Subject: Folding camera quadcopter for next year's range

Hello,

We supply a large consumer electronics manufacturer, which sells our products under its own label and reopens the price every year. It now wants a ready-to-fly folding quadcopter with a stabilised camera, for people who film their walks and holidays. It is a mid-priced product, so cost matters a great deal, and we need room to bring it down later. Plan on 50,000 a year.

Take-off mass is to be 240 g, because owners face more rules from 250 g. It should hover for 21 minutes. Our handset's battery display is already written for a 7.4 V supply and 30 W in hover. Folded, with its blades on, it must go into our existing pouch, which is 220 x 120 x 85 mm inside.

The camera must look anywhere from level to straight down, and the horizon must stay level while the craft leans 30° to either side. The craft should hold its place without the pilot, outdoors and low over a floor indoors. Control and live picture must reach 2 km in the open. At dusk the pilot must be able to tell nose from tail.

People will land it badly. Our test for a touchdown at 1 m/s is 15 N upward on one foot. It flies in dry weather, from 0 to 40 °C. The battery must be changed outdoors without tools. The memory card is microSD and the charging port is USB-C.

We mould plastics and assemble small electronics in our own plant. Our toolroom builds moulds with three side slides at most, and final assembly is done by hand at benches.

Please send us a layout, and say plainly where it falls short.

Regards,
Purchasing and product planning

# The design

## What 240 g and 30 W ask for

At 240 g each rotor carries 0.24 × 9.81 / 4 = 0.59 N. Ideal hover power falls as the rotor grows. Four rotors 157 mm across need about 8.4 W in the air. If 31% of the electrical power gets there, the motors draw about 27 W, which leaves 3 W for electronics. Rotors of 120 mm would need 27 × 157/120 = 35 W for the motors alone.

The other load cases are:

- 1.5 N of thrust at each rotor, somewhat more than it gives at 9,000 rpm.
- 15 N on a front foot, 107 mm from its hinge: 1.6 N m.

## Folding 157 mm rotors into the pouch

| Choice | Taken | Alternative, and why it loses |
|---|---|---|
| Arm levels | Rear arms 26.5 mm below the front ones | One level: arms of 95.5 and 86.5 mm, folded toward each other between hinges 79.5 mm apart, would collide |
| Blades | Each swings on its own screw | Rigid rotors, turned lengthwise, would span 259 mm; the pouch has 220 |
| Stance | Two legs on the front arms, two pads under the tail | Four legs: the low rear arms leave no need for the second pair, and mass is short |
| Battery | Slides out at the tail | A lid on top would put the flight board in the way |

The two levels also let front and rear rotors stand 156 mm apart, 1 mm less than their diameter. Folded, a rear motor lies under the shoulder, with 0.95 mm between its blade screws and the nose's floor. The rear arms must fold first, because the front legs sweep through their place.

## A hinge that stays put

Each arm turns on a greased steel pin, 3.94 mm in a 4 mm bore, 6.6 mm long. The pin stands in the hull, and a bracket holds its top. A spring compressed by 4 mm at 4.9 N/mm pushes a cam with about 20 N into a notch in the arm's hub. The notches lie 6° beyond the stops, so the arm is pressed against the hull both open and folded. The detent should let go at about 0.12 N m, six times the motor's peak reaction.

In the landing case:

- **Arm's channel, beside the solid root:** three 1 mm walls under a 1 mm roof give a section modulus of about 38 mm³. 15 N × 99 mm / 38 mm³ = 39 MPa, which glass-filled nylon carries (about 100 MPa when moist).
- **Bore edge:** 6 × 1,600 / (4 × 6.6²) = 55 MPa.
- **Pin seat in the hull:** 1,600 / 8.9 = 180 N on 4 × 1.1 mm is 41 MPa. This is the tightest place, since PC-ABS yields at little more than 50 MPa.

## Keeping the picture still

A camera that only tilts, with electronic correction for the rest, would lose more than a third of the picture's width at 30° of lean, so the camera hangs on three motorised axes. Geared servos would add backlash, so the motors drive directly.

| Axis | Needed | Available |
|---|---|---|
| Rotor | 7 mN m in hover, about 15 for short bursts at 9,000 rpm | 12 rated, 20 peak |
| Yaw, ±25° | 1.3 mN m, if all 21 g hung 13 mm off the axis at 30° of lean | 3 rated, 5 peak |
| Roll, ±35° | 1.0 mN m, with 21 g 5 mm off the axis | 3 rated, 5 peak |
| Pitch, 90° down to 20° up | 0.3 mN m, with 10 g 3 mm off the axis | 2 rated, 4 peak |
| Arm folds | By hand | 0.12 N m detent |

Four hollow silicone dampers carry this unit. At 0.18 N/mm each it should bounce at 27 Hz. Hover shakes at 6,200 / 60 = 103 Hz, of which about a fourteenth passes. Moulded stops lie about 5° beyond each range.

## Pieces for 50,000 a year

| Family | Material | Process | What it asks of the shape |
|---|---|---|---|
| Hull, top shell, belly cover, tray, legs, wire covers, power button, camera case | PC-ABS | Injection moulding | Walls of 1.0 to 1.2 mm in the main, draft; three slides in the hull |
| Arms, hinge brackets, blades, mount plate, yaw arm, yoke | PA6-GF30 | Injection moulding | Arm bores and bracket seats reamed |
| Battery case and lid | PC-ABS V0 | Injection moulding, welded | Tabs that locate the lid |
| Light lens | PC | Injection moulding | Flutes behind to spread the light |
| Detent cam, idler | Acetal | Injection moulding | Small, even sections |
| Hinge pin | Steel C10C | Cold heading, nickel plated | Stepped, with a collar |
| Detent spring | Spring steel | Coiled | Closed ends |
| Dampers | Silicone | Rubber moulding | Stripped off a bulged pin |
| Heat sink | Aluminium 6063 | Extrusion, sawn and drilled | One constant section |
| Six boards | FR4 | Etched, machine placed | Flat outlines |

The hinge pins stand 60 mm apart in two separate mouldings, which won't agree closely enough as moulded. Their seats are therefore cored 0.6 mm small and reamed in a jig to a position of 0.06 mm.

The main bought parts are the 1503 rotor motors of 1,700 rpm per volt, the gimbal motors, the camera module, two 1,500 mAh pouch cells, a 20 A blade connector, antennas, bearings and screws.

## Wires that cross moving joints

Three wires run from each motor along the arm's channel and wind round the pivot under the hub. A slack loop and a comb on the tray follow, so folding doesn't pull on the plugs. Each front leg holds an upright antenna, well away from the boards. One serves control, the other the picture. Only slack leads join the gimbal to the hull besides its dampers. Air enters behind the gimbal and through the belly, and leaves at the tail.

## Building and mending it

1. Build the arms, brackets, gimbal and battery pack on their own benches.
2. Press the pins into the hull. Lower the arms onto them, then the brackets.
3. Fit the tray and flight board, then the video board and heat sink from below.
4. Fit the lens, light board, dampers, gimbal and satellite board.
5. Close the top shell with eight screws from below, then the belly cover.
6. Fit the blades and slide in the pack.

A blade changes with one screw. The belly cover opens the video board with four. The top shell's screws also hold the rear bracket, so opening the shell frees the rear hinges. That saves two screws and makes service more awkward.

## Check against the brief

| Target | Verdict |
|---|---|
| 240 g | **Missed:** body 101, battery 66, arms 54, bells and blades 32, gimbal 21, together 274 g. This is also over the 250 g line |
| 30 W in hover | **Missed:** motor power grows with mass to the power 1.5, to about 36 W in all |
| 21 minutes | **Missed:** 11.1 Wh / 36 W is 18 minutes with the pack drained. At 240 g it would be 22, with hardly any reserve; keeping the usual tenth back leaves 20, so the cells must also store more or the rotors draw less |
| 7.4 V supply | Met: two cells in series |
| Pouch 220 x 120 x 85 | Met: 196 x 104 x 74 mm with blades. A rear blade reaches 33 mm past the nose |
| Level to straight down | Met in hover: 90° down, 20° up |
| Level horizon at 30° of side lean | Met: ±35° |
| Holding its place | **Missed** low over a floor: the flow camera in the belly needs a distance sensor too, which isn't in the model yet. Outdoors, with the satellite receiver: to be tested |
| 2 km | To be tested, after a link budget for both radios |
| Nose visible at dusk | **Missed** from behind: the nose has a 55 mm blue light bar, but nothing is lit at the tail, which needs a lamp |
| 15 N on a foot | To be tested, at the hull's pin seats first; before that, add the press fit and uneven pressure to the 41 MPa, and deepen the seats if it reaches yield |
| 0 to 40 °C, dry | To be tested: there is no fan, so a long wait on the ground is the worst case; work out the video chip's temperature there, and the cells' capacity at 0 °C |
| Battery change without tools | Met: thumb latch |
| microSD, USB-C | Met; the pack comes out to charge |
| Three slides | Met: the hull uses all three |
| Price | Not costed; parts, moulds and bench time must be, before release |

Other weak spots:

- There are 78 screws to drive by hand. They are the first place to look before the next price talks.
- The arms' first bending modes are estimated at 65 to 95 Hz, so the rotors run through them at take-off, and hover at 103 Hz is only 8% above the highest. The arms' stiffness must change to clear it.
- Hinge play lets a front rotor tip by 0.06 / 6.6 × 95.5 = 0.9 mm. A folded rear one tips by 0.8 mm, which nearly closes its 0.95 mm gap under the nose; that gap must grow.
- In forward flight the picture stays level only up to 20° of lean, and leaning back loses the view straight down. The tilt must reach further both ways.

The mass has to come down by 274 − 240 = 34 g before tools are cut. The body is the heaviest group, so I would start with its walls, though not at the hinge pins' seats; walls of 1.0 to 1.2 mm can't give it all, so the other groups must lose mass too, all but the cells, which the 21 minutes need. The model doesn't have these savings yet: it still shows the 274 g design.

design.py (build123d, millimetres) builds the pieces and their assembly, and ends with product, the parts list, where each made piece names the folder of its shop programs. Its other words: bodies: what moves as one, the first standing still; joins: how the copies of a body hold; joints: a tree, each at 0 in the pose drawn; stops: copies that meet at the end of a range; followers: pushed along until they touch; springs: their two ends; cables: drawn only; order: each copy with the way it comes from, and how far; show: about six seconds of the product at work; limbs: a latch, tab or flap that bends as part of its piece; yearly: how many are made in a year; spec: the ratings, loads, sizes and flows of such a product; drives: what moves each axis; tools: tool points with their payload; balances: it walks, flies, swims or balances; tolerances: datums, sizes and fits that matter, by piece. Part 1 of 3:

FILE: design.py
"""S-X1 folding camera quadcopter. The nose points to -y; left and right are as seen from the front."""
import functools
import math
from itertools import accumulate

from build123d import *


# Mouldings
WALL, THIN, PLATE, TOP_WALL = 1.1, 1.0, 1.2, 1.2
DRAFT, PIN_DRAFT, BOSS_DRAFT = 0.6, 0.8, 1.2
SLOPE = math.tan(math.radians(DRAFT))
SHUT_OFF = 3  # lean of the edges at which a mould's halves shut on each other
COVE_R, HIP_COVE_R = 0.6, 0.5  # inside corners between walls

# Thread-forming screws: thread, pilot, clearance hole, boss and head room
BIG, BIG_PILOT, BIG_HOLE, BIG_BOSS, BIG_WELL = 1.7, 1.35, 1.9, 3.6, 3.8
SMALL, SMALL_PILOT, SMALL_HOLE, SMALL_BOSS, SMALL_WELL = 1.4, 1.1, 1.6, 3.1, 3.2

# Skeleton
HINGE_X = 30
FRONT_HINGE_Y, REAR_HINGE_Y = -33, 46.5
FRONT_LEVEL, REAR_LEVEL = 50.3, 23.8  # undersides of the arm roots
FRONT_ARM, REAR_ARM = 95.5, 86.5  # hinge to rotor
FRONT_OPEN, REAR_OPEN = -28, 21.5  # of the right arms, from +x
FRONT_FOLDED, REAR_FOLDED = 88, -90
YAW_Y = -60
PITCH_Y, CAMERA_Z = -73, 28
FRONT_ROTOR, REAR_ROTOR = 57, -52  # screw bars of the right rotors, from +x
FRONT_BLADES, REAR_BLADES = (-14, -16), (-6, 0)  # swing of the right rotors' blades

# Body skin; outlines are right halves, as (x, y, corner radius)
NOSE_Y, TAIL_Y = -83.6, 62
FRONT_SEAM, SHOULDER_SEAM, REAR_SEAM = 59, 60, 32.5
WAIST_Y, SEAM_FOOT_Y, FLANK_X, TAIL_R = 3, 34, 24.7, 9
SEAM = [(-26, FRONT_SEAM), (-19, SHOULDER_SEAM), (WAIST_Y, SHOULDER_SEAM), (SEAM_FOOT_Y, REAR_SEAM)]  # (y, z)
NOSE = [(17.5, NOSE_Y, 12), (34.7, -67, 4)]
SHOULDER = (38.6, -17.5, 1.8)
CROWN = [(-88, 61.4), (-70, 63.7), (-50, 65.4), (-25, 66.6), (5, 67.2), (35, 67.2), (68, 66.5)]  # (y, z) along the spine
CROWN_R, SPINE_BEVEL = 225, 0.8
ROOF = [  # ribs from the brim (x, y, z) to the spine's edge (x, y, z), and how hollow each is
    ((0, -83.6, 60), (0, -81.2, 62.3), 0), ((9, -83.6, 60), (8, -81.1, 62.2), 0), ((17.5, -82.2, 60), (12.8, -79.5, 62.2), 0),
    ((26, -75.4, 60.1), (15.2, -75, 62.6), 0.2), ((34, -66.3, 60.2), (16.7, -68, 63.3), 0.4), ((36.5, -48, 60.5), (18.1, -50, 64.7), 0.5),
    ((38.5, -20, 61.1), (19, -22, 65.9), 0.5), ((36, 3, 61.2), (19.3, 3, 66.3), 0.4), ((30, 22, 61.8), (19.4, 22, 66.4), 0.2),
    ((26, 40, 62.8), (19.4, 40, 66.3), 0), ((24.6, 53, 63.2), (19.1, 52.5, 66.1), 0), ((22, 59.5, 63.6), (17.5, 58, 66), 0),
    ((15, 62.4, 64), (13, 60, 66.3), 0), ((0, 62.6, 64.5), (0, 60.2, 66.7), 0)]
TAIL_LIP = [(15, 53.5, 6), (17.6, 47), (18.6, 47.4), (18.3, 60.3, 7)]  # raised crescent at the end of the spine
LIP_LOW, LIP_HIGH = 66.75, 67.6
HIP = [(20, 36.5), (34.3, 41.5, 1.6), (32.9, 58.5, 4)]
HIP_EDGE_Z, HIP_TOP_Z = 35.5, 43.8
DECK_Z, DECK_REAR_Y, DECK_DRAFT = 48.5, -21.5, 2
DECK_TOP = DECK_Z + PLATE
HIP_FLOOR = 2.4  # carries the rear stop
HIP_Z = DECK_TOP - FRONT_LEVEL + REAR_LEVEL - HIP_FLOOR
TUB_X, TUB_Y, TUB_R, TUB_Z, BELLY_Z = 23.5, -29, 5, 18.5, 14.8
LENS = [(14, 51.6), (18, 51.9), (22.5, 50.7, 3), (27.6, 51.9, 1.5), (27.6, 57.6, 1.3), (19, 57.5), (15, 57.9)]  # seen from the front, (x, z, radius)
LENS_FLANGE, FLUTES, FLUTE_D, FLUTE_PITCH = 1.0, 7, 2.4, 3

# Inside the body
SHELL_SCREWS, SHELL_JOINT_Z = [(26, -65), (29, -45)], 53.5
SPIGOT = 0.8
HATCH_X, HATCH_Y, HATCH_BAY = 20.2, (-8, 37.6), (15.5, -21)  # the bay lets a finger at the video board's sockets
COVER_SCREWS = [(18, -22), (17, 40.9)]
FRONT_FOOT_Z = 7.5  # the short front feet keep the camera off the ground when the legs are folded back
FOOT_AT, FOOT_D, PAD_D, PAD_T = (15, 51), 7, 6, 1.5
VENT_X, VENT_W, VENT_Y, VENT_PITCH, VENTS = 11, 1.8, -15, 4, 8
FLOW_AT, BUTTON_AT, BUTTON_D = (0, 24), (-10.5, 24), 6
BUTTON_GAP, SWITCH_TRAVEL, BUTTON_PROUD = 0.15, 0.25, 0.8  # the button's free travel, then the switch's; pressed, it still stands out
CARD_Y, CARD_SLOT, CARD_END = 23.5, (12.4, 2.4), 23.9  # microSD, 11 x 1; latched, it ends inside the flank, clear of the folded arm
INLETS, INLET_Z = (8.5, 11.5, 14.5, 17.5), (30, 42)  # cooling air enters behind the gimbal
OUTLETS, OUTLET_Z, AIR_SLOT = (9.6, 12.6, 15.6), (56, 62), 1.6  # and leaves at the tail, after the flight board
FLEX_SLOT_X, FLEX_SLOT_Y, YAW_HOLE = 8, -42.5, 17
LIGHT_BOARD, LIGHT_Y = (36, 8.6, 0.8), -75

# Battery tray and pack
PACK_X, PACK_Y, PACK_Z, PACK_SPLIT, PACK_R = 18.5, (1, 68), (34.3, 54.1), 46.8, 2
PACK_KEY_R = 5  # the lid's long edges and the mouth's upper corners: upside down, the pack doesn't enter
PACK_PLAY, PACK_FLOAT = 0.25, 0.1
TRAY_X, TRAY_Y, TRAY_Z = 20, (-0.2, 58.3), (32.5, 55.9)
SHELF_X, SHELF_Y = 16, -28.5
TRAY_FRONT_SCREW, TRAY_REAR_SCREW, UNDER_TRAY_Z = (20, -12), (7, 55), 26
CELL, CELL_Y = (34, 48, 8), 42.6  # 1.8 stays free above the two, for their swelling
LATCH_X, LATCH_T, LATCH_GAP, LATCH_PLAY = 7, (1.9, 1.4), 2.7, 0.2  # the tapered tongue frees at 6 N; the closed lid below is its stop
LATCH_ROOT_Y, LATCH_RIB_Y, LATCH_TOP = 48, 31.8, PACK_Z[1] + LATCH_GAP + LATCH_T[1]
BARB_Y, BARB_H, LATCH_SWING = 60.35, 1.2, 6.5
GRIP_Y, GRIP_H, TAB_Y, TAB_H = (66.3, 67.4), 1.4, (28, 34), 1.5
PLUG_X, PLUG_W, PLUG_L, PLUG_EAR = -7, 14.5, 5.6, (1.2, 3)
BLADE_COUNT, BLADE_PITCH, BLADE_T, BLADE_FUNNEL = 5, 2.54, 0.6, 0.6
USB_X, USB = 9.5, (9.4, 3.6)  # window for a USB-C receptacle
LAMP_X, LAMP = 2.3, (1.4, 1.4)  # window for the charge lamp
CASE_GATE_X, GATE_WINDOW = 10, (10, 10)  # the case is gated at its plug end, opposite a window of the tray
THERMISTOR, THERMISTOR_AT = (3.6, 5, 0.5), (10, 22)

# Boards: width, length, thickness, and where their middles and holes lie
FLIGHT_BOARD, FLIGHT_Y, FLIGHT_Z = (39, 62, 1.0), 25, 59.5
PHASE_X, PHASE_Y, PHASE_PITCH, MOTOR_SOCKET = 18.4, (12, 37), 2, (5, 8.4, 2)  # mouths of the keyed motor sockets, front and rear, and their size
PHASE_WIRE, COAX = 1.0, 0.8
COMB_X, COMB_L, COMB_SLOT = 20.8, 1.6, 0.9  # grips the motor wires
FLIGHT_SCREWS = [(16.5, 3.5), (16.5, 52.5)]
VIDEO_BOARD, VIDEO_Y, CARD_TAB, VIDEO_TONGUE = (33, 44, 1.0), 15, (22.9, 16.4), (12, -14.5)
VIDEO_SCREWS = [(13, 5), (13, 34)]
GPS_BOARD, GPS_Y, GPS_DAMPERS = (32, 24, PLATE), -19, [(12.5, -24), (12.5, -14)]
GIMBAL_BOARD, GIMBAL_BOARD_Y, GIMBAL_BOARD_Z, GIMBAL_BOARD_SCREW = (34, 26, 0.8), -57, 58, (14, -59)
PACK_BOARD, PACK_BOARD_Y, CELL_TABS, CELL_TAB_Y = (33, 15, 0.8), 9.7, (-8, -3, 2), 15.3
THERMISTOR_LEADS = (13.2, 15)
# mouths of the flex sockets and other cable ends, as (x, y) in the product
FLIGHT_LINKS, GPS_LINK, GIMBAL_LINK, VIDEO_LINK = [(12.5, -5), (5, 1.5), (5.5, -5)], (5, -8), (12.5, -45), (3.2, -13.5)
GIMBAL_SOCKETS, GYRO_SOCKET, CAMERA_SOCKET, LIGHT_LEADS = [(5, -45), (-7, -45), (0, -69)], (-0.8, -45), (-5.5, -13.5), (6.5, 8.7)
ANTENNA_AT = [(9, -10), (-16, 25)]  # the right leg's lead ends on the video board, the left leg's on the flight board
LEAD_EDGE = 1.6  # from a board's edge to the holes for the light's leads
LEAD_BEND, LEAD_ASIDE, LEAD_CLEAR = 1.9, 1.2, 1.8  # their slack loop: radius, step inward past the mount plate's lobe, height over the deck
PATCH, PATCH_Y, PATCH_PIN_Y, PROCESSOR, PAD_GAP = (18, 2), -21.4, 1.5, (12, 1.2), 0.75
PAD_THICK = 1.0
SINK_L, SINK_FINS, SINK_PITCH, SINK_FIN, SINK_HIGH = 20, 6, 3.6, 1.0, 5

# Arms, in their own frame: the hinge is the z axis, the root's underside z = 0
ARM_W, ARM_DRAFT, ROOT_H = 4.7, 1, 8.3  # half width
STEP_X, ARM_TOP, ARM_BOTTOM = (15.5, 18, 19.5), (9.4, 8.1), (-2.3, -0.9)
FRONT_EDGE_R, REAR_EDGE_R = 1.0, 2.2
POD_R, POD_Z = 10.2, (-3.2, 9.7)
HUB_R, HUB_Z, PIVOT_D, PIVOT_Z = 5, (1.9, 7), 7, 0.4  # the wires wind round the pivot, under the hub
ROOT_X, WIRE_EXIT_X, ROOT_BLOCK_X, ROOT_CORE = 3.3, 4.8, 7.4, (4.9, 2.2, 2)  # the solid root; x, y and d of its two core holes
FRONT_LAND_X, REAR_LAND_X = 10, 6  # ends of the lands that meet the open stops
WEB_Z, WEB_CORE_X, WEB_COVE_R = 3.2, 8.2, 1.7  # the web behind the longer land: its underside, over the wires; its core hole; its run-out
NOTCH_R, NOTCH_LEAD, NOTCH_FLANK, NOTCH_RIM_R, NOTCH_Z = 3.5, 6, 62, 1.5, 2.8
COVER_X = 13
POD_ROOM_R, SEAT_Z, SEAT_R, COVER_Z, COVER_SCREW_X = 8, 6.1, 8.6, (0.1, 1.1), 24
LUG_W, LUG_H, LUG_R, LEG_SCREW_Z, COAX_Y = 4, 4.9, 13.9, 2.5, 2.3
LEG_R, LEG_TOP, LEG_W, LEG_T, LEG_WINDOW = 8.7, 6.2, (5.6, 3.3), (8.3, 5.4), (5, 3.8)
LEDGE_X, LEDGE_Z, LEDGE_GRIP, LEDGE_LEAD_IN = 3.1, 1.8, 0.02, (0.4, 0.8)  # crush ledges in the leg's head, outside the antenna lead
PLUG_WINDOW = [(-7.3, 3.5, 0.6), (-4.9, 3.5, 0.6), (-3.6, 1.5, 0.6)]  # in the motor's seat: its plug, 6.4 x 1.8 in section, passes through

# Hinge
HINGE_BORE, CORED_BORE, PIN_PLAY = 4, 3.8, 0.06  # the arm's bore is reamed, and runs greased on the pin
PIN_D, PIN_Z, PIN_COLLAR = HINGE_BORE - PIN_PLAY, (-1.7, 9.2), (6.4, 0.6)
PIN_FOOT, PIN_TIP, PIN_PRESS = 4, 3.5, 0.03  # the pin's seats in hull and bracket are reamed, and grip it lightly
SEAT_POSITION, SEAT_STOCK, SEAT_LEAD_IN = 0.06, 0.6, 0.2  # the seats are cored small and cut in a jig, so that both pieces have one pitch
PIN_SEAT_Z = PIVOT_Z - PIN_COLLAR[1]
CAM_W, CAM_Z, CAM_NOSE_R, CAM_FLANK, CAM_BACK = 3.7, 5, 1.2, 40, 14.5
CAM_LEAD_IN, CAM_LIFT = 0.5, 1.3
KEEPER_X, KEEPER_Z, KEEPER_PLAY = 7.8, 9.9, 0.3  # a screw in the cam's slot keeps it in the bracket until the arm is there
SPRING_D, SPRING_WIRE, SPRING_FITTED, SPRING_FREE, SPRING_COILS = 3.4, 0.6, 12, 16, 12  # 20 N: the greased cam lets the arm go at about 0.12 N m
SPRING_BORE = 3.7
BRACKET_Z, BRACKET_W, BRACKET_END, EAR_R = (1.85, 7.1, 8.6), 3.1, 5.6, 3.8
EYE_X, EYE_Y, EYE_R = 26.5, 8.2, 2.5  # the bracket is screwed down beside each stop
FRONT_EYE, HIP_SCREW = (EYE_X, FRONT_HINGE_Y - EYE_Y), (EYE_X, REAR_HINGE_Y + EYE_Y)
STOP_WEBS = (6.6, 9.4), (5.7, 8.5)  # ahead of the front hinges, behind the rear ones

# Rotor motor 1503 and blades
BELL_R, BELL_Z, SHAFT_D, BLADE_R = 9.2, (3.9, 11), 2, 5.8
BASE_R, BASE_H, MOTOR_HOLE_R, MOTOR_BEARING, BEARING_Z = 8.2, 2.5, 5, (5, 2.3), (0.7, 6.3)
BLADE_HUB, BLADE_SHOULDER, BLADE_HEAD, BLADE_PLAY = (6.2, 5.6), 3, (5, 0.85), 0.2
BLADE = [  # span, leading edge y and z, trailing edge y and z, thickness
    (1.8, 1.9, 4.5, -1.9, 4.1, 1.7), (6.7, 4.9, 5.3, -5.6, 3.3, 1.4), (11.5, 7, 6.1, -7.9, 1.8, 1.25), (17, 7.8, 6.5, -9.8, 0.7, 1.2),
    (27, 7.5, 6.3, -11.5, 0.5, 1.15), (40, 6.7, 5.2, -11.9, 0.9, 1.1), (54, 5, 4.4, -10.2, 1.8, 1), (64, 3.5, 4.2, -7.9, 3, 0.95),
    (69.5, 2.2, 4.2, -6, 3.7, 0.9), (72.7, 0.4, 4.2, -3.9, 4, 0.9)]
CAMBER = 0.03
BLADE_EDGE = 0.85  # rounded
BLADE_STOPS = (-126.5, 129.5)  # trailing and leading: a blade meets the other one's hub

# Gimbal; camera and yoke in their own frame, about the crossing of the pitch and roll axes
CAMERA_X, CAMERA_Y, CAMERA_H, CAMERA_R = 13, (-10, 10.5), 10.4, 4.5
FACE, LENS_OFFSET, LENS_WELL, BARREL_D = (22.4, 17.6, 3.2), -3, 13, 8.5
FACE_FLANGE = (FACE[0] + 0.2, FACE[1] + 0.7, 0.9)  # narrow at the sides, where the gate's stub needs room
COVER_GLASS, GLASS_SEAT = (11.6, 0.5), 1.5
CUP_R, CUP_X, CAP = 8.6, (14.3, 18.9, 20.7), (7.4, 1.3)
YOKE_X, YOKE_H = 19.2, 5.5
YOKE_BAR = (15.3, 17.3)
CAMERA_SCREWS, SENSOR_Y = [(7.3, -4.3), (-6.8, 6.4)], 2.3
PITCH_MOTOR_R, PITCH_HOLE_R, DRIVE_FLATS = 6.5, 5.1, (5, 3.6)
IDLER_BEARING, IDLER_BEARING_X, IDLER_BORE = (5, 8, 2), 9.9, 3.2  # the leads' plugs, 2.4 x 1 in section, pass lengthwise
AXIS_MOTOR_R, AXIS_MOTOR_H, AXIS_MOTOR_BORE, AXIS_HOLE = 7, 7, 4, 3.2
AXIS_PILOT, AXIS_PEG, AXIS_PEG_R, PILOT_PLAY = (5.4, 0.8), (1.2, 0.9), 5.4, 0.04  # a spigot centres what a rotor carries, two pegs clock it
AXIS_HOLES = [(u * AXIS_HOLE, v * AXIS_HOLE) for u in (1, -1) for v in (1, -1)]
YAW_TOP, YAW_T, YAW_W = 47, 2, 5.5
YAW_STOP_R, YAW_STOP_ANGLE = 13.3, 22  # met at 30 degrees of yaw
ROLL_STOP, CHEEK_X = 40, (5.3, 6.6)  # the yoke's bar meets the yaw arm's cheeks, which home the roll
PITCH_KEY, PITCH_KEY_R = (-65, -5), 4.4  # met 5 degrees past each end of the tilt
GIMBAL_DAMPERS, DAMPER_GAP = [(15, -68.5), (15, -50)], 4.3
DAMPER_NECK, DAMPER_HEAD, DAMPER_D, DAMPER_WALL, DAMPER_RIM_R = 4, 5.4, 7.6, 0.55, 1.05
DAMPER_BORE = DAMPER_NECK - 2 * DAMPER_WALL
MOUNT_Z = DECK_TOP + DAMPER_GAP
ROLL_Y = PITCH_Y + YOKE_BAR[1] + AXIS_MOTOR_H  # the roll motor's seat


# ---------------------------------------------------------------- features

def pairs(*points):
    """Each (x, y) and its mirror image."""
    return [(side * x, y) for x, y in points for side in (1, -1)]


def polar(radius, angle, about=(0, 0)):
    return about[0] + radius * math.cos(math.radians(angle)), about[1] + radius * math.sin(math.radians(angle))


def outline(corners, whole=False):
    """A face through (x, y) or (x, y, radius); unless whole, the corners are the right half."""
    corners = list(corners) if whole else [*corners, *((-c[0], *c[1:]) for c in reversed(corners))]
    if sum(a[0] * b[1] - a[1] * b[0] for a, b in zip(corners, corners[1:] + corners[:1])) < 0:
        corners.reverse()
    face = Face(Wire.make_polygon([c[:2] for c in corners]))
    for corner in (c for c in corners if len(c) > 2):
        face = face.fillet_2d(corner[2], [min(face.vertices(), key=lambda v: math.dist((v.X, v.Y), corner[:2]))])
    return face


def oblong(x, y, radius=0):
    return outline([(u, v, radius) if radius else (u, v) for u, v in ((x[0], y[0]), (x[1], y[0]), (x[1], y[1]), (x[0], y[1]))], whole=True)


def inset(face, by):
    return Face(face.outer_wire().offset_2d(-by, kind=Kind.INTERSECTION)) if abs(by) > 1e-9 else face


def tapered(face, z0, z1, draft):
    plain = Solid.extrude(Pos(0, 0, z0) * face, (0, 0, z1 - z0))
    return plain.draft([f for f in plain.faces() if abs(f.normal_at().Z) < 0.5], Plane((0, 0, z0), z_dir=(0, 0, z1 - z0)), draft)


class Drafted(BasePartObject):
    """An outline drawn from z0 to z1, narrowing by the draft."""

    def __init__(self, face, z0, z1, draft=DRAFT, mode=Mode.ADD):
        super().__init__(tapered(face, z0, z1, draft), mode=mode)


class Peg(BasePartObject):
    """A drafted boss or core pin from its root z0 to its tip z1, where it is d across."""

    def __init__(self, d, z0, z1, draft=DRAFT, mode=Mode.ADD):
        root = d / 2 + abs(z1 - z0) * math.tan(math.radians(draft))
        super().__init__(Solid.make_cone(root, d / 2, abs(z1 - z0), Plane((0, 0, z0), z_dir=(0, 0, z1 - z0))), mode=mode)


class Rib(BasePartObject):
    """A drafted rib or pocket from its root z0 to its tip z1, where it spans x and y."""

    def __init__(self, x, y, z0, z1, draft=DRAFT, mode=Mode.ADD):
        more = abs(z1 - z0) * math.tan(math.radians(draft))
        super().__init__(tapered(oblong((min(x) - more, max(x) + more), (min(y) - more, max(y) + more)), z0, z1, draft), mode=mode)


class Block(BasePartObject):
    def __init__(self, x, y, z, mode=Mode.ADD):
        super().__init__(Solid.make_box(*(max(s) - min(s) for s in (x, y, z)), Plane((min(x), min(y), min(z)))), mode=mode)


class Rod(BasePartObject):
    """A cylinder d across, from a to b along an axis."""

    def __init__(self, d, a, b, axis=Axis.Z, mode=Mode.ADD):
        super().__init__(Solid.make_cylinder(d / 2, abs(b - a), Plane(axis.direction * min(a, b), z_dir=axis.direction)), mode=mode)


class Prism(BasePartObject):
    """An outline drawn straight from a to b: (y, z) along X, (x, z) along Y or (x, y) along Z."""

    def __init__(self, face, a, b, axis=Axis.Z, mode=Mode.ADD):
        plane = Plane.YZ if axis == Axis.X else Plane.XZ if axis == Axis.Y else Plane.XY
        super().__init__(Solid.extrude(Pos(axis.direction * a) * (plane * face), axis.direction * (b - a)), mode=mode)


def roots(part, z, *places):
    """The outermost circle round each place at level z, where a boss or a foot stands on its wall."""
    circles = [edge for edge in part.edges().filter_by(GeomType.CIRCLE) if abs(edge.arc_center.Z - z) < 0.01]
    return [max((edge for edge in circles if math.dist(place, (edge.arc_center.X, edge.arc_center.Y)) < 0.01), key=lambda edge: edge.radius) for place in places]


def pilot(d, mouth, end):
    """A blind hole for a thread-forming screw, d across at half its depth, with its lead-in."""
    Peg(d - abs(end - mouth) * math.tan(math.radians(PIN_DRAFT)), mouth, end, PIN_DRAFT, Mode.SUBTRACT)
    Peg(d, mouth, mouth + math.copysign(0.25, end - mouth), 45, Mode.SUBTRACT)


def screw_well(room, hole, floor, top, wall=THIN, seat=WALL):
    """A hollow post that takes a screw's head from below."""
    Peg(room + 2 * wall, floor + wall / 2, top)
    Peg(room, floor - 1, top - seat, mode=Mode.SUBTRACT)
    Rod(hole, floor, top + 1, mode=Mode.SUBTRACT)


# ---------------------------------------------------------------- body

def above_seam(lift=0.0, reach=120):
    """All that lies above the seam between top shell and hull."""
    line = [(-reach, FRONT_SEAM), *SEAM, (reach, REAR_SEAM)]
    with BuildPart() as room:
        Prism(outline([*((y, z + lift) for y, z in line), (reach, reach), (-reach, reach)], whole=True), -reach, reach, Axis.X)
    return room.part


def roof_skirt(wall):
    """The hollow slope from the brim up to the bevel of the raised spine, running on past both."""
    rails = [[], [], [], []]
    for brim, spine, sag in ROOF:
        brim, spine = Vector(brim), Vector(spine)
        outward = Vector(brim.X - spine.X, brim.Y - spine.Y).normalized()
        bevel = (outward - Vector(0, 0, 1)) * SPINE_BEVEL
        rise = spine + bevel - brim
        inward = (outward * -rise.Z - Vector(0, 0, math.hypot(rise.X, rise.Y))).normalized() * wall
        points = [brim + inward + rise * t - Vector(0, 0, 4 * sag * t * (1 - t)) for t in (-0.5, 0.35, 1, 2)]
        for rail, point in zip(rails, points if wall else [*points[:3], spine - bevel * 1.6]):
            rail.append(point)
    steps = [0, *accumulate((b - a).length ** 0.8 for a, b in zip(rails[1], rails[1][1:]))]
    low, middle, foot, top = (Wire([Edge.make_spline(rail, [(1.6, 0, 0), (-1.6, 0, 0)], parameters=steps, scale=False)]) for rail in rails)
    lofts = [Shell.make_loft([low, middle, foot, top])] if wall else [Shell.make_loft([low, middle, foot]), Shell.make_loft([foot, top], ruled=True)]
    return Shell([side for part in lofts for face in part.faces() for side in (face, face.mirror(Plane.YZ))])


@functools.cache
def top_skin(wall=0.0):
    """Shoulders, spine, tail and hips as one solid; with wall, the room inside."""
    low = 2 + 2 * bool(wall)
    flank = FLANK_X - (SHOULDER_SEAM - REAR_SEAM) * SLOPE
    with BuildPart() as upper:
        Drafted(inset(outline([*NOSE, SHOULDER, (flank - 3, WAIST_Y + 3.5)]), wall - low * SLOPE), FRONT_SEAM - low, 71)
        Drafted(inset(outline([(FLANK_X, -6), (FLANK_X, TAIL_Y, TAIL_R)]), wall - low * SLOPE), REAR_SEAM - low, 71)
        sections = []
        for y, z in CROWN:
            drop = CROWN_R - math.sqrt(CROWN_R ** 2 - 45 ** 2)
            ends = [(side * 45, y, z - wall - drop) for side in (-1, 1)]
            sections.append(Face(Wire([Edge.make_three_point_arc(ends[0], (0, y, z - wall), ends[1]), *Wire.make_polygon([ends[1], (45, y, 13), (-45, y, 13), ends[0]], close=False).edges()])))
        loft(sections, mode=Mode.INTERSECT)
    core = max(upper.part.solid().split(roof_skirt(wall), keep=Keep.ALL), key=lambda s: s.volume)
    with BuildPart() as hips:
        Drafted(inset(outline(HIP), wall - low * SLOPE), REAR_SEAM - low, 53)
        rise = (HIP_TOP_Z - HIP_EDGE_Z) / (HIP[1][0] - FLANK_X)
        under = wall * math.hypot(1, rise)
        Prism(outline([(40, 23), (40, HIP_EDGE_Z - rise * (40 - HIP[1][0]) - under), (FLANK_X - 9, HIP_TOP_Z + 9 * rise - under)]), 30, 70, Axis.Y, Mode.INTERSECT)
    with BuildPart() as skin:
        add([core, hips.part])
        if wall == TOP_WALL:  # where the roof meets the walls
            fillet([edge for edge in skin.edges() if min(end.Z for end in edge.vertices()) > FRONT_SEAM and 5 < edge.length < 100 and edge.center().Y > SHOULDER[1]], COVE_R)
            fillet([edge for edge in skin.edges() if REAR_SEAM < min(end.Z for end in edge.vertices()) < (HIP_EDGE_Z + HIP_TOP_Z) / 2 and edge.length > 1], HIP_COVE_R)
    return skin.part


def battery_mouth():
    """The keyed opening in the tail, with a notch for the latch; its sides flare as the pack's lead-in."""
    with BuildPart() as mouth:
        loft([Plane.XZ.offset(-TAIL_Y - y) * outline([(PACK_X + 0.45 + flare, REAR_SEAM - 1), (PACK_X + 0.2 + flare, PACK_Z[1] + 0.2, PACK_KEY_R + 0.2)]) for y, flare in ((-4, 0), (-1.3, 0), (1, 1.3))], ruled=True)
        Rib((-LATCH_X - 0.5, LATCH_X + 0.5), (TAIL_Y - 3.5, TAIL_Y + 0.5), PACK_Z[1], LATCH_TOP + LATCH_PLAY)
    return mouth.part


def air_slots(places, z, y):
    """Upright slots at each x and its mirror image, drawn along y."""
    with BuildPart() as slots:
        for x, _ in pairs(*((x, 0) for x in places)):
            Prism(oblong((x - AIR_SLOT / 2, x + AIR_SLOT / 2), z, 0.6), *y, Axis.Y)
    return slots.solids()


def make_top_shell():
    with BuildPart() as inner:
        with Locations(*pairs(*SHELL_SCREWS)):
            Peg(BIG_BOSS, 67, SHELL_JOINT_Z)
        with Locations(*pairs(HIP_SCREW)):
            Peg(BIG_BOSS, 47, REAR_LEVEL + BRACKET_Z[2])
            Rib((-1.2, 1.2), (0, 4), 47, REAR_SEAM + 0.6)
        with Locations(*pairs(TRAY_FRONT_SCREW)):
            Peg(BIG_BOSS, 69, TRAY_Z[1])
        for side in (1, -1):
            Rib((side * (FLANK_X - 0.5 - TOP_WALL), side * (FLANK_X - 0.5)), (-19, WAIST_Y + 1), 69, SHOULDER_SEAM + 0.05)  # closes the arm's bay
        with Locations(*pairs((10, LIGHT_Y))):
            Rib((-TOP_WALL / 2, TOP_WALL / 2), (-1.5, 2.5), 65, DECK_TOP + LIGHT_BOARD[1] + 0.1)  # holds the light board down
        with Locations(*pairs((12, NOSE_Y + WALL + LENS_FLANGE + 0.3))):
            Rib((-TOP_WALL / 2, TOP_WALL / 2), (0, 2.5), 65, FRONT_SEAM - 3)  # backs the lens
    with BuildPart() as shell:
        add(top_skin())
        with BuildPart() as lip:
            Drafted(outline(TAIL_LIP), LIP_LOW - 1.5, LIP_HIGH + 1)
            Prism(outline([(44, 63), (62, 63), (62, LIP_HIGH + 0.05), (44, LIP_LOW)], whole=True), -25, 25, Axis.X, Mode.INTERSECT)
        add(above_seam(), mode=Mode.INTERSECT)
        add(top_skin(TOP_WALL), mode=Mode.SUBTRACT)
        add(inner.part - (Block((-60, 60), (-100, 100), (23, 83), mode=Mode.PRIVATE) - top_skin(TOP_WALL / 2) & above_seam(0.5)))
        add([battery_mouth(), *air_slots(OUTLETS, OUTLET_Z, (TAIL_Y - 3, TAIL_Y + 1))], mode=Mode.SUBTRACT)
        with Locations(*pairs(*SHELL_SCREWS)):
            pilot(BIG_PILOT, SHELL_JOINT_Z, SHELL_JOINT_Z + 5.5)
        with Locations(*pairs(HIP_SCREW)):
            pilot(BIG_PILOT, REAR_LEVEL + BRACKET_Z[2], REAR_LEVEL + BRACKET_Z[2] + 7)
        with Locations(*pairs(TRAY_FRONT_SCREW)):
            pilot(BIG_PILOT, TRAY_Z[1], TRAY_Z[1] + 7.5)
    return shell.part


def deck_plan(wall=0.0):
    (x0, y0, _), (x1, y1, _) = NOSE[1], SHOULDER
    return inset(outline([*NOSE, (x0 + (x1 - x0) * (DECK_REAR_Y - y0) / (y1 - y0), DECK_REAR_Y, 2.5)]), wall)


def deck(wall=0.0, top=FRONT_SEAM + 3, bottom=None):
    """The nose and shoulders below the seam."""
    with BuildPart() as part:
        Drafted(deck_plan(wall - (top - FRONT_SEAM) * math.tan(math.radians(DECK_DRAFT))), top, bottom or DECK_Z + wall * PLATE / WALL, DECK_DRAFT)
    return part.part


def tub_plan(z, wall=0.0):
    return inset(outline([(TUB_X, TUB_Y, TUB_R), (FLANK_X, SEAM_FOOT_Y), (FLANK_X, TAIL_Y, TAIL_R)]), wall - (z - REAR_SEAM) * SLOPE)


@functools.cache
def hull_skin(wall=0.0):
    """Deck, tub and the hips' lower halves, running on above the seam; with wall, the room inside."""
    top = SHOULDER_SEAM + 2 + bool(wall)
    with BuildPart() as nose:
        add(deck(wall, top))
        if wall:
            fillet(nose.edges().group_by(Axis.Z)[0], COVE_R)
        else:
            chamfer(nose.edges().group_by(Axis.Z)[0], 0.6)
    with BuildPart() as hips:
        Drafted(inset(outline(HIP), wall - (3 + bool(wall)) * SLOPE), REAR_SEAM + 3 + bool(wall), HIP_Z + wall * HIP_FLOOR / WALL)
    with BuildPart() as skin:
        Drafted(tub_plan(top, wall), top, TUB_Z + wall)
        if wall:
            fillet(skin.edges().group_by(Axis.Z)[0], COVE_R)
        add([nose.part, hips.part])
        if not wall:  # where the floors of deck and hips leave the tub
            for z in (DECK_Z, HIP_Z):
                fillet([edge for edge in skin.edges().filter_by(Plane.XY) if abs(edge.center().Z - z) < 0.01 and tub_plan(z).outer_wire().distance_to((edge.center().X, edge.center().Y, 0)) < 0.01], COVE_R)
    return skin.part


def arm_slot(side, y, level, opened, folded, more=0.0):
    """What an arm's root sweeps through; its two ends lean back, and stop the open arm's land and the folded arm's lower edge."""
    way = math.copysign(90, folded - opened)
    first, last = polar(ARM_W + more, opened - way, (HINGE_X, y)), polar(ARM_W + more, folded + way, (HINGE_X, y))
    corners = [first, polar(18, opened, first), polar(22, (opened + folded) / 2, (HINGE_X, y)), polar(13, folded, last), last]
    with BuildPart() as slot:
        Drafted(inset(outline([(side * u, v) for u, v in corners], whole=True), -14 * math.tan(math.radians(SHUT_OFF))), level + 14, level - FRONT_LEVEL + DECK_TOP - more, SHUT_OFF)
    return slot.part


def arm_slots(more=0.0):
    return [arm_slot(side, *hinge, more) for side in (1, -1) for hinge in ((FRONT_HINGE_Y, FRONT_LEVEL, FRONT_OPEN, FRONT_FOLDED), (REAR_HINGE_Y, REAR_LEVEL, REAR_OPEN, REAR_FOLDED))]


def lens_window(more=0.0):
    """The light bar's outline, drawn back through the nose."""
    with BuildPart() as window:
        Prism(inset(outline(LENS), -more), NOSE_Y - 25, -68, Axis.Y)
    return window.part


def stop_webs():
    """Walls that tie each stop to the screw of its hinge's bracket."""
    (near, far), (rear_near, rear_far) = STOP_WEBS
    x, y = SHELL_SCREWS[1]
    with BuildPart() as webs:
        for side in (1, -1):
            Rib((side * EYE_X, side * 40), (FRONT_HINGE_Y - far, FRONT_HINGE_Y - near), DECK_Z + 0.8, FRONT_LEVEL + BRACKET_Z[1])
            Rib((side * x, side * 40), (y - WALL / 2, y + WALL / 2), DECK_Z + 0.8, SHELL_JOINT_Z + SPIGOT)
            Rib((side * (EYE_X + 1), side * 40), (REAR_HINGE_Y + rear_near, REAR_HINGE_Y + rear_far), HIP_Z + HIP_FLOOR - 0.4, REAR_LEVEL + BRACKET_Z[1])
        add(hull_skin(WALL / 2), mode=Mode.INTERSECT)
    return webs.solids()


def make_hull(seat_d=PIN_FOOT):
    with BuildPart() as hull:
        add(hull_skin())
        add(above_seam(), mode=Mode.SUBTRACT)
        add(hull_skin(WALL), mode=Mode.SUBTRACT)
        Rib((-FLANK_X + TAIL_R, FLANK_X - TAIL_R), (TAIL_Y - WALL + 0.08, TAIL_Y - 0.08), REAR_SEAM, PACK_Z[0] - 0.2)  # sill under the battery
        add(stop_webs())
        add([*arm_slots(), lens_window(0.1)], mode=Mode.SUBTRACT)
        # hinges
        for y, level in ((FRONT_HINGE_Y, FRONT_LEVEL), (REAR_HINGE_Y, REAR_LEVEL)):
            seat = level + PIN_SEAT_Z
            with Locations(*pairs((HINGE_X, y))):
                Peg(PIN_COLLAR[0] + 0.4, level - 1, seat)
                Rod(seat_d, level - 4, seat, mode=Mode.SUBTRACT)
                Peg(seat_d, seat, seat - SEAT_LEAD_IN, 45, mode=Mode.SUBTRACT)
        with Locations(*pairs(FRONT_EYE)):
            Peg(BIG_BOSS + 1, DECK_Z + 0.5, FRONT_LEVEL + BRACKET_Z[1])
            pilot(BIG_PILOT, FRONT_LEVEL + BRACKET_Z[1], FRONT_LEVEL + BRACKET_Z[1] - 5.1)
        with Locations(*pairs(HIP_SCREW)):
            screw_well(BIG_WELL, BIG_HOLE, HIP_Z, REAR_LEVEL + BRACKET_Z[1])
        # the yaw arm meets these before its flexes are taut
        with Locations(*pairs(polar(YAW_STOP_R, YAW_STOP_ANGLE, (0, YAW_Y)))):
            Peg(2.4, DECK_Z + 0.5, YAW_TOP - YAW_T + 0.3)
        # screw wells and posts
        with Locations(*pairs(*SHELL_SCREWS)):
            Peg(BIG_WELL + 2 * THIN, DECK_Z + 0.5, SHELL_JOINT_Z + SPIGOT)
            Peg(BIG_WELL, DECK_Z - 5, SHELL_JOINT_Z - WALL, mode=Mode.SUBTRACT)
            Peg(BIG_BOSS + 0.15, SHELL_JOINT_Z + SPIGOT, SHELL_JOINT_Z, 10, mode=Mode.SUBTRACT)
            Rod(BIG_HOLE, DECK_Z, SHELL_JOINT_Z, mode=Mode.SUBTRACT)
        with Locations(*pairs(TRAY_REAR_SCREW)):
            screw_well(BIG_WELL, BIG_HOLE, TUB_Z, UNDER_TRAY_Z)
        for side in (1, -1):
            Block((side * (TRAY_FRONT_SCREW[0] + 1), side * TUB_X), (TRAY_FRONT_SCREW[1] - 2, TRAY_FRONT_SCREW[1] + 2), (TUB_Z + 0.5, TRAY_Z[1] - PLATE - 0.3))
        with Locations(*pairs(TRAY_FRONT_SCREW)):
            screw_well(BIG_WELL, BIG_HOLE, TUB_Z, TRAY_Z[1] - PLATE)
        with Locations(*pairs(*COVER_SCREWS)):
            Peg(BIG_BOSS, TUB_Z + 0.5, TUB_Z + 5.5)
            pilot(BIG_PILOT, TUB_Z, TUB_Z + 4.5)
        # seats of the light board
        with Locations(*pairs((LIGHT_BOARD[0] / 2, LIGHT_Y + LIGHT_BOARD[2] / 2))):
            Rib((-1.5, 1.5), (-1.6, 1.6), DECK_Z + 0.5, DECK_TOP + 3)
        Block((-LIGHT_BOARD[0] / 2 - 0.1, LIGHT_BOARD[0] / 2 + 0.1), (LIGHT_Y - 0.1, LIGHT_Y + LIGHT_BOARD[2] + 0.1), (DECK_TOP, DECK_TOP + 4), mode=Mode.SUBTRACT)
        # openings
        Prism(oblong((-HATCH_X, HATCH_X), HATCH_Y, 2), TUB_Z - 1, TUB_Z + WALL + 0.2, mode=Mode.SUBTRACT)
        Prism(oblong((-HATCH_BAY[0], HATCH_BAY[0]), (HATCH_BAY[1], 0), 2), TUB_Z - 1, TUB_Z + WALL + 0.2, mode=Mode.SUBTRACT)
        Prism(oblong((-FLEX_SLOT_X, FLEX_SLOT_X), (FLEX_SLOT_Y - 2, FLEX_SLOT_Y + 2), 1.5), DECK_Z - 1, DECK_TOP + 1, mode=Mode.SUBTRACT)
        with Locations((0, YAW_Y)):
            Rod(YAW_HOLE, DECK_Z - 1, DECK_TOP + 1, mode=Mode.SUBTRACT)
        with Locations(*pairs(*GIMBAL_DAMPERS)):
            Rod(DAMPER_NECK, DECK_Z - 1, DECK_TOP + 1, mode=Mode.SUBTRACT)
        add([card_slot(FLANK_X + 2), *air_slots(INLETS, INLET_Z, (TUB_Y - 1, TUB_Y + 3))], mode=Mode.SUBTRACT)
    return hull.part


def card_slot(reach):
    top = UNDER_TRAY_Z - VIDEO_BOARD[2] + 0.2
    with BuildPart() as slot:
        Prism(oblong((CARD_Y - CARD_SLOT[0] / 2, CARD_Y + CARD_SLOT[0] / 2), (top - CARD_SLOT[1], top), 0.5), FLANK_X - 2.5, reach, Axis.X)
    return slot.part


def make_light_lens():
    with BuildPart() as flange:  # behind the hull's wall
        add(deck(WALL + 0.05, FRONT_SEAM - 0.2, DECK_TOP))
        fillet(flange.edges().group_by(Axis.Z)[0], COVE_R)  # clears the hull's inside corner
        Block((-LENS[3][0] - 1, LENS[3][0] + 1), (NOSE_Y, -68), (DECK_TOP, FRONT_SEAM), mode=Mode.INTERSECT)
    with BuildPart() as lens:
        add(deck())
        add(lens_window(), mode=Mode.INTERSECT)
        add(flange.part)
        add(deck(WALL + 0.05 + LENS_FLANGE, FRONT_SEAM + 1, DECK_Z), mode=Mode.SUBTRACT)
        with Locations((0, NOSE_Y + FLUTE_D / 2 + 0.45)):
            with GridLocations(FLUTE_PITCH, 0, FLUTES, 1):
                Rod(FLUTE_D, LENS[1][1], LENS[-2][1])  # flutes that spread the light
    return lens.part


def belly_pan(wall=0.0, top=TUB_Z):
    with BuildPart() as pan:
        Drafted(tub_plan(TUB_Z, wall - (top - TUB_Z) * math.tan(math.radians(8))), top, BELLY_Z + wall, 8)
        fillet(pan.edges().group_by(Axis.Z)[0], 1.8 - wall)
    return pan.part


def make_belly_cover():  # with its short front feet
    with BuildPart() as cover:
        add(belly_pan())
        with Locations(*pairs(FOOT_AT)):
            Peg(FOOT_D, BELLY_Z + 0.5, PAD_T, 8)
        add(belly_pan(THIN, TUB_Z + 1), mode=Mode.SUBTRACT)
        with Locations(*pairs(FOOT_AT)):
            Peg(FOOT_D - 1.8, BELLY_Z + THIN + 0.1, PAD_T + THIN, 8, mode=Mode.SUBTRACT)
        fillet(roots(cover, PAD_T + THIN, *pairs(FOOT_AT)), COVE_R)
        with Locations(*pairs(*COVER_SCREWS)):
            screw_well(BIG_WELL, BIG_HOLE, BELLY_Z, TUB_Z)
        with Locations(*pairs(COVER_SCREWS[0])):
            Peg(BIG_WELL + 2 * THIN + 0.4, BELLY_Z + 0.5, FRONT_FOOT_Z, 2)
            Peg(BIG_WELL, FRONT_FOOT_Z - 1, TUB_Z - WALL, mode=Mode.SUBTRACT)
        with Locations(*pairs(*((HATCH_X - 0.6, y) for y in (HATCH_Y[0] + 5, HATCH_Y[1] - 5)))):
            Rib((-0.45, 0.45), (-2, 2), BELLY_Z + 0.5, TUB_Z + WALL)  # locates it in the hatch
        with Locations(BUTTON_AT):
            Peg(BUTTON_D + 2.4, BELLY_Z + 0.5, TUB_Z - 0.7)
            Rod(BUTTON_D + 0.4, BELLY_Z, TUB_Z, mode=Mode.SUBTRACT)
        fillet(roots(cover, BELLY_Z, *pairs(FOOT_AT, COVER_SCREWS[0])) + roots(cover, BELLY_Z + THIN, *pairs(*COVER_SCREWS), BUTTON_AT), THIN / 2)
        with Locations(FLOW_AT):
            Peg(6.5, BELLY_Z - 0.1, BELLY_Z + THIN + 0.1, 25, mode=Mode.SUBTRACT)
        with BuildSketch(Plane.XY.offset(BELLY_Z)):
            with Locations(*((0, VENT_Y + k * VENT_PITCH) for k in range(VENTS))):
                SlotOverall(2 * VENT_X, VENT_W)
            with Locations(*((0, FLOW_AT[1] + (k + 2) * VENT_PITCH) for k in range(3))):
                SlotOverall(2 * VENT_X, VENT_W)
        extrude(amount=THIN, mode=Mode.SUBTRACT)
    return cover.part


SWITCH_Z = UNDER_TRAY_Z - VIDEO_BOARD[2] - 2.5  # lower end of the switch's stem


def make_power_button():
    collar = TUB_Z - 0.7 - BELLY_Z
    with BuildPart() as button:
        Peg(BUTTON_D - 0.1, collar, -BUTTON_PROUD)
        chamfer(button.edges().group_by(Axis.Z)[0], 0.3)
        Rod(BUTTON_D + 2, collar, collar + THIN)
        Peg(BUTTON_D - 2.1, collar + THIN, THIN - BUTTON_PROUD, mode=Mode.SUBTRACT)
        Rib((-BUTTON_D / 2 + 0.5, BUTTON_D / 2 - 0.5), (-0.5, 0.5), 0.5 - BUTTON_PROUD, collar + THIN)
        Rib((-1.2, 1.2), (-0.5, 0.5), collar + THIN, SWITCH_Z - BUTTON_GAP - BELLY_Z)
    return button.part


def tray_box():
    with BuildPart() as box:
        Drafted(outline([(TRAY_X, TRAY_Y[0] - 0.2, 1), (TRAY_X + 0.55, TRAY_Y[1])]), TRAY_Z[1], TRAY_Z[0])
    return box.part


def tunnel(reach):
    """The battery's room in the tray, drafted toward the tail."""
    with BuildPart() as room:
        for y in (PACK_Y[0] - PACK_FLOAT, reach):
            more = PACK_PLAY + (y - PACK_Y[0]) * math.tan(math.radians(0.52))
            with BuildSketch(Plane.XZ.offset(-y)):
                with Locations((0, sum(PACK_Z) / 2)):
                    RectangleRounded(2 * (PACK_X + more), PACK_Z[1] - PACK_Z[0] + 2 * more, PACK_R - 0.5 + more)
        loft(ruled=True)
        fillet(room.faces().sort_by(Axis.Y)[0].edges(), COVE_R)
    return room.part


def gate_window():
    """In the tunnel's end wall: the stub of the battery case's gate stands free in it."""
    wide, high = GATE_WINDOW
    with BuildPart() as window:
        Prism(oblong((CASE_GATE_X - wide / 2, CASE_GATE_X + wide / 2), (PACK_SPLIT - high + 2, PACK_SPLIT + 2), 1.5), TRAY_Y[0] - 1, PACK_Y[0] + 1, Axis.Y)
    return window.part


def plug_pocket():
    """The plug and its ears drop into this, so that the tray takes the pack's push and pull off the solder."""
    back, play = PLUG_Y - PLUG_L, 0.05
    with BuildPart() as pocket:
        for half, y in ((PLUG_W / 2, 10), (PLUG_W / 2 + PLUG_EAR[0], back + PLUG_EAR[1])):
            Rib((PLUG_X - half - play, PLUG_X + half + play), (back - play, y + play), TRAY_Z[1] + 1, PACK_SPLIT - 0.1)
    return pocket.part

def make_battery_tray():
    shelf = TRAY_Z[1] - PLATE
    x, y = TRAY_FRONT_SCREW
    with BuildPart() as tray:
        add(tray_box())
        Prism(outline([(SHELF_X, SHELF_Y, 3), (SHELF_X, y - 3, 1), (x + 2.5, y - 3, 2), (x + 2.5, y + 3, 2), (TRAY_X - 2, y + 3, 1), (TRAY_X - 2, 0.5)]), shelf, TRAY_Z[1])
        cradle = PLUG_W / 2 + PLUG_EAR[0] + PLATE
        Rib((PLUG_X - cradle, PLUG_X + cradle), (PLUG_Y - PLUG_L - PLATE, 0.3), shelf + 0.1, PACK_SPLIT - PLATE)
        fillet([edge for edge in tray.edges() if edge.center().Z < shelf + 0.01 and abs(edge.center().X) < SHELF_X + 1 and PLUG_Y - PLUG_L - 2 * PLATE < edge.center().Y < 0 and edge.is_interior], COVE_R)
        for side in (1, -1):
            Prism(outline([(0.3, shelf + 0.1), (y - 2, shelf + 0.1), (y - 2, shelf - 0.6), (0.3, shelf - 2.8)], whole=True), side * (TRAY_X - 4.3), side * (TRAY_X - 3.3), Axis.X)
        with Locations(*pairs(*FLIGHT_SCREWS)):
            Peg(SMALL_BOSS, TRAY_Z[1] - 0.3, FLIGHT_Z)
            pilot(SMALL_PILOT, FLIGHT_Z, FLIGHT_Z - 3.6)
        with Locations(*pairs(*VIDEO_SCREWS)):
            Peg(SMALL_BOSS, TRAY_Z[0] + 0.3, UNDER_TRAY_Z, BOSS_DRAFT)
            pilot(SMALL_PILOT, UNDER_TRAY_Z, UNDER_TRAY_Z + 5)
        with Locations(*pairs(TRAY_REAR_SCREW)):
            Peg(BIG_BOSS, TRAY_Z[0] + 0.3, UNDER_TRAY_Z, BOSS_DRAFT)
            pilot(BIG_PILOT, UNDER_TRAY_Z, UNDER_TRAY_Z + 5.5)
        fillet(roots(tray, TRAY_Z[1], *pairs(*FLIGHT_SCREWS)) + roots(tray, TRAY_Z[0], *pairs(*VIDEO_SCREWS, TRAY_REAR_SCREW)), COVE_R)
        with Locations(*pairs(*((COMB_X, row) for row in PHASE_Y))):
            Block((-COMB_L, COMB_L), (-2 * PHASE_PITCH, 2 * PHASE_PITCH), (shelf, TRAY_Z[1]))
        for side in (1, -1):  # combs: each motor wire is pressed into its slot below its plug
            with Locations(*((0, row + k * PHASE_PITCH) for row in PHASE_Y for k in (-1, 0, 1))):
                Block((side * COMB_X, side * (COMB_X + COMB_L)), (-COMB_SLOT / 2, COMB_SLOT / 2), (shelf, TRAY_Z[1]), mode=Mode.SUBTRACT)
        add([tunnel(TRAY_Y[1] + 1), gate_window()], mode=Mode.SUBTRACT)
        for window in ((7, 27), (31, 51)):
            Prism(oblong((-13.5, 13.5), window, 3), PACK_Z[1] - 1, TRAY_Z[1] + 1, mode=Mode.SUBTRACT)
            Prism(oblong((-10.3, 10.3), window, 3), TRAY_Z[0] - 1, PACK_Z[0] + 1, mode=Mode.SUBTRACT)
        Block((-LATCH_X - 0.8, LATCH_X + 0.8), (LATCH_ROOT_Y, TRAY_Y[1] + 1), (PACK_Z[1], TRAY_Z[1] + 1), mode=Mode.SUBTRACT)  # the latch's way
        add(plug_pocket(), mode=Mode.SUBTRACT)
        Prism(oblong((-8.5, 8.5), (SHELF_Y + 3, -7.8), 1), shelf - 1, TRAY_Z[1] + 1, mode=Mode.SUBTRACT)
        with Locations(*pairs(*GPS_DAMPERS)):
            Rod(DAMPER_NECK, shelf - 1, TRAY_Z[1], mode=Mode.SUBTRACT)
        with Locations(*pairs(TRAY_FRONT_SCREW)):
            Rod(BIG_HOLE, shelf, TRAY_Z[1], mode=Mode.SUBTRACT)
    return tray.part


# ---------------------------------------------------------------- battery pack

def pack_half(end, wall=0.0):
    """The case from its split to its floor or roof; with wall, the room inside."""
    way = math.copysign(1, end - PACK_SPLIT)
    with BuildPart() as half:
        Drafted(inset(oblong((-PACK_X, PACK_X), PACK_Y, PACK_R + 0.2), wall - bool(wall) * SLOPE), PACK_SPLIT - way * bool(wall), end - way * wall)
        fillet(half.edges().group_by(Axis.Z)[0 if way < 0 else -1], PACK_R - 0.2 - wall)
        if way > 0:
            Prism(outline([(PACK_X + 0.25 - wall, PACK_SPLIT - 2), (PACK_X - 0.02 - wall, end + 0.02 - wall, PACK_KEY_R - wall)]), PACK_Y[0] - 1, PACK_Y[1] + 1, Axis.Y, Mode.INTERSECT)
    return half.part


def make_battery_case():
    board = PACK_SPLIT - PACK_BOARD[2]
    with BuildPart() as case:
        add(pack_half(PACK_Z[0]))
        add(pack_half(PACK_Z[0], THIN), mode=Mode.SUBTRACT)
        wall_y = PACK_BOARD_Y + PACK_BOARD[1] / 2 + 0.1
        for side in (1, -1):
            Rib((side * 10, side * (PACK_X - 0.6)), (wall_y, wall_y + WALL), PACK_Z[0] + 0.9, PACK_SPLIT)  # between cells and board
            for y in (PACK_BOARD_Y - 3, PACK_BOARD_Y + 3):
                Rib((side * (PACK_BOARD[0] / 2 - 0.9), side * (PACK_X - 0.6)), (y - 0.45, y + 0.45), PACK_Z[0] + 0.9, board)
            Rib((side * (PACK_X - THIN + 0.03), side * (PACK_X - 0.03)), TAB_Y, PACK_SPLIT - 0.2, PACK_SPLIT + TAB_H)  # locates the lid for welding
        Rib((-LATCH_X, LATCH_X), GRIP_Y, PACK_Z[0] + THIN - 0.05, PACK_Z[0] - GRIP_H)  # finger grip
    return case.part


def lid_openings():
    """The notches for the case's tabs, and the windows of both sockets and of the charge lamp."""
    with BuildPart() as openings:
        for side in (1, -1):
            Rib((side * (PACK_X - THIN - 0.3), side * (PACK_X + 1)), (TAB_Y[0] - 0.1, TAB_Y[1] + 0.1), PACK_SPLIT - 1, PACK_SPLIT + TAB_H + 0.2, SHUT_OFF)
        for x, (wide, high) in ((PLUG_X, (PLUG_W + 0.2, 4.7)), (USB_X, USB), (LAMP_X, LAMP)):
            Rib((x - wide / 2, x + wide / 2), (PACK_Y[0] - 1, PACK_Y[0] + THIN + 0.3), PACK_SPLIT - 1, PACK_SPLIT + high, SHUT_OFF)
    return openings.solids()


def under_latch(reach):
    """The room between lid and tongue, as (y, z)."""
    root, tip = (LATCH_TOP - t for t in LATCH_T)
    rise = (tip - root) / (PACK_Y[1] - LATCH_ROOT_Y)
    return outline([(LATCH_ROOT_Y, PACK_Z[1], 0.6), (reach, PACK_Z[1]), (reach, root + rise * (reach - LATCH_ROOT_Y)), (LATCH_ROOT_Y, root, 1)], whole=True)


def make_battery_lid():
    top, post = PACK_Z[1], LATCH_ROOT_Y - LATCH_T[0]
    with BuildPart() as latch:
        Drafted(oblong((-LATCH_X, LATCH_X), (LATCH_RIB_Y - 1, PACK_Y[1] - 0.2)), top - 0.5, LATCH_TOP + 2)
        Prism(outline([(LATCH_RIB_Y, top - 0.5), (PACK_Y[1] - 2.5, top - 0.5), (PACK_Y[1] - 2.5, top + 0.5), (PACK_Y[1], top + 0.5), (PACK_Y[1], LATCH_TOP + GRIP_H),
                       (GRIP_Y[0], LATCH_TOP + GRIP_H), (GRIP_Y[0] - 0.1, LATCH_TOP),  # thumb grip
                       (BARB_Y, LATCH_TOP), (BARB_Y, LATCH_TOP + BARB_H), (BARB_Y - 0.6, LATCH_TOP + BARB_H), (BARB_Y - 3.4, LATCH_TOP),  # barb and its lead-in
                       (post - 1, LATCH_TOP), (LATCH_RIB_Y, top + 0.6)], whole=True), -LATCH_X - 1, LATCH_X + 1, Axis.X, Mode.INTERSECT)
        Prism(under_latch(PACK_Y[1] + 1), -LATCH_X - 1, LATCH_X + 1, Axis.X, Mode.SUBTRACT)
        for side in (1, -1):  # three ribs are left, which spread the tongue's moment over the lid
            Rib((side * 0.55, side * (LATCH_X - 1.15)), (LATCH_RIB_Y - 1, post), LATCH_TOP + 1, top - 1, mode=Mode.SUBTRACT)
    with BuildPart() as lid:
        add(pack_half(top))
        add(pack_half(top, THIN), mode=Mode.SUBTRACT)
        with BuildPart() as holders:  # over the board
            for side in (1, -1):
                Rib((side * (PACK_BOARD[0] / 2 - 0.9), side * PACK_X), (PACK_BOARD_Y + 3 - WALL / 2, PACK_BOARD_Y + 3 + WALL / 2), top, PACK_SPLIT + 0.05)
            add(pack_half(top, THIN / 2), mode=Mode.INTERSECT)
        add(lid_openings(), mode=Mode.SUBTRACT)
        add(latch.part)
    return lid.part


# ---------------------------------------------------------------- arms and hinges

def beam(stations, half_width, bottom=0.0):
    """A loft along x through (x, top, edge radius), its sides drafted from z = 0."""
    lean = math.tan(math.radians(ARM_DRAFT))
    return Solid.make_loft([(Plane.YZ.offset(x) * outline([(half_width - bottom * lean, bottom), (half_width - top * lean, top, radius)])).outer_wire() for x, top, radius in stations], ruled=True)


def arm_room(length, edge_r, less=0.0):
    """The wire channel and the hollow under the motor."""
    inner_r = max(edge_r - THIN, 0.3)
    with BuildPart() as room:
        add(beam([(0, ROOT_H - THIN + less, 0.3), (STEP_X[1] + 0.5, ROOT_H - THIN + less, 0.3), (STEP_X[2] + 0.5, ARM_TOP[0] - THIN + less, inner_r), (length - 6, ARM_TOP[1] - THIN + less, inner_r)], ARM_W - THIN + less, -4))
        Rib((ROOT_BLOCK_X - less, length - POD_R - 0.1 + less), (-8, 8), -5, 12, mode=Mode.INTERSECT)
        add(beam([(0, HUB_Z[0] + less, 0.3), (HUB_R + 4, HUB_Z[0] + less, 0.3)], ARM_W - THIN + less, -4))
        add(beam([(length - POD_R - 2, SEAT_Z - PLATE + less, 0.3), (length - 4, SEAT_Z - PLATE + less, 0.3)], ARM_W - THIN + less, -4))
        with Locations((length, 0)):
            Peg(2 * (POD_ROOM_R + less), -4, SEAT_Z - PLATE + less, BOSS_DRAFT)
    return room.part


def notched_hub(angles):
    """The cam's track: a circle with a detent notch at each angle, rounded at the rims."""
    face = Face(Wire.make_circle(HUB_R))
    for angle in angles:
        root = polar(NOTCH_R, angle)
        face = (face - outline([root, *(polar(4, angle + way * NOTCH_FLANK, root) for way in (-1, 1))], whole=True)).face()
        near = sorted(face.vertices(), key=lambda v: math.dist((v.X, v.Y), root))
        face = face.fillet_2d(NOTCH_RIM_R, near[1:3])
    return face


def wire_exit(side):
    """Under the hub, and through the wall on the side of the open stop: folding winds the wires onto the pivot."""
    with BuildPart() as room:
        Block((-6, ROOT_X), (-6, 6), (-1, HUB_Z[0]))
        Block((0, WIRE_EXIT_X), (0, side * 6), (-1, HUB_Z[0]))
    return room.part


def land_room(side, land_x):
    """From within the arm's wall outward, as long and as high as the land."""
    return tapered(oblong((ROOT_X, land_x), (side * (ARM_W - 0.7), side * (ARM_W + 2))), 0, HUB_Z[1], SHUT_OFF)


def stop_land(side, land_x):
    """It leans out as the end of the hull's slot leans back, so that the open arm bears with the whole height of its root."""
    with BuildPart() as land:
        Drafted(oblong((0, land_x + 1), (-ARM_W, ARM_W)), 0, HUB_Z[1], -SHUT_OFF)
        add(land_room(side, land_x), mode=Mode.INTERSECT)
    return land.part


def land_web(side, land_x):
    """It backs a land that is longer than the solid root, and runs out round into the wall and the middle rib."""
    cove_x, wall_y = land_x + WEB_COVE_R + 0.2, side * (ARM_W - THIN / 2)
    with BuildPart() as web:
        Rib((ROOT_BLOCK_X - THIN / 2, cove_x), (0, wall_y), ROOT_H - THIN / 2, WEB_Z)
        with Locations((cove_x, wall_y / 2)):
            Peg(2 * WEB_COVE_R, 0, ROOT_H, mode=Mode.SUBTRACT)
    return web.part
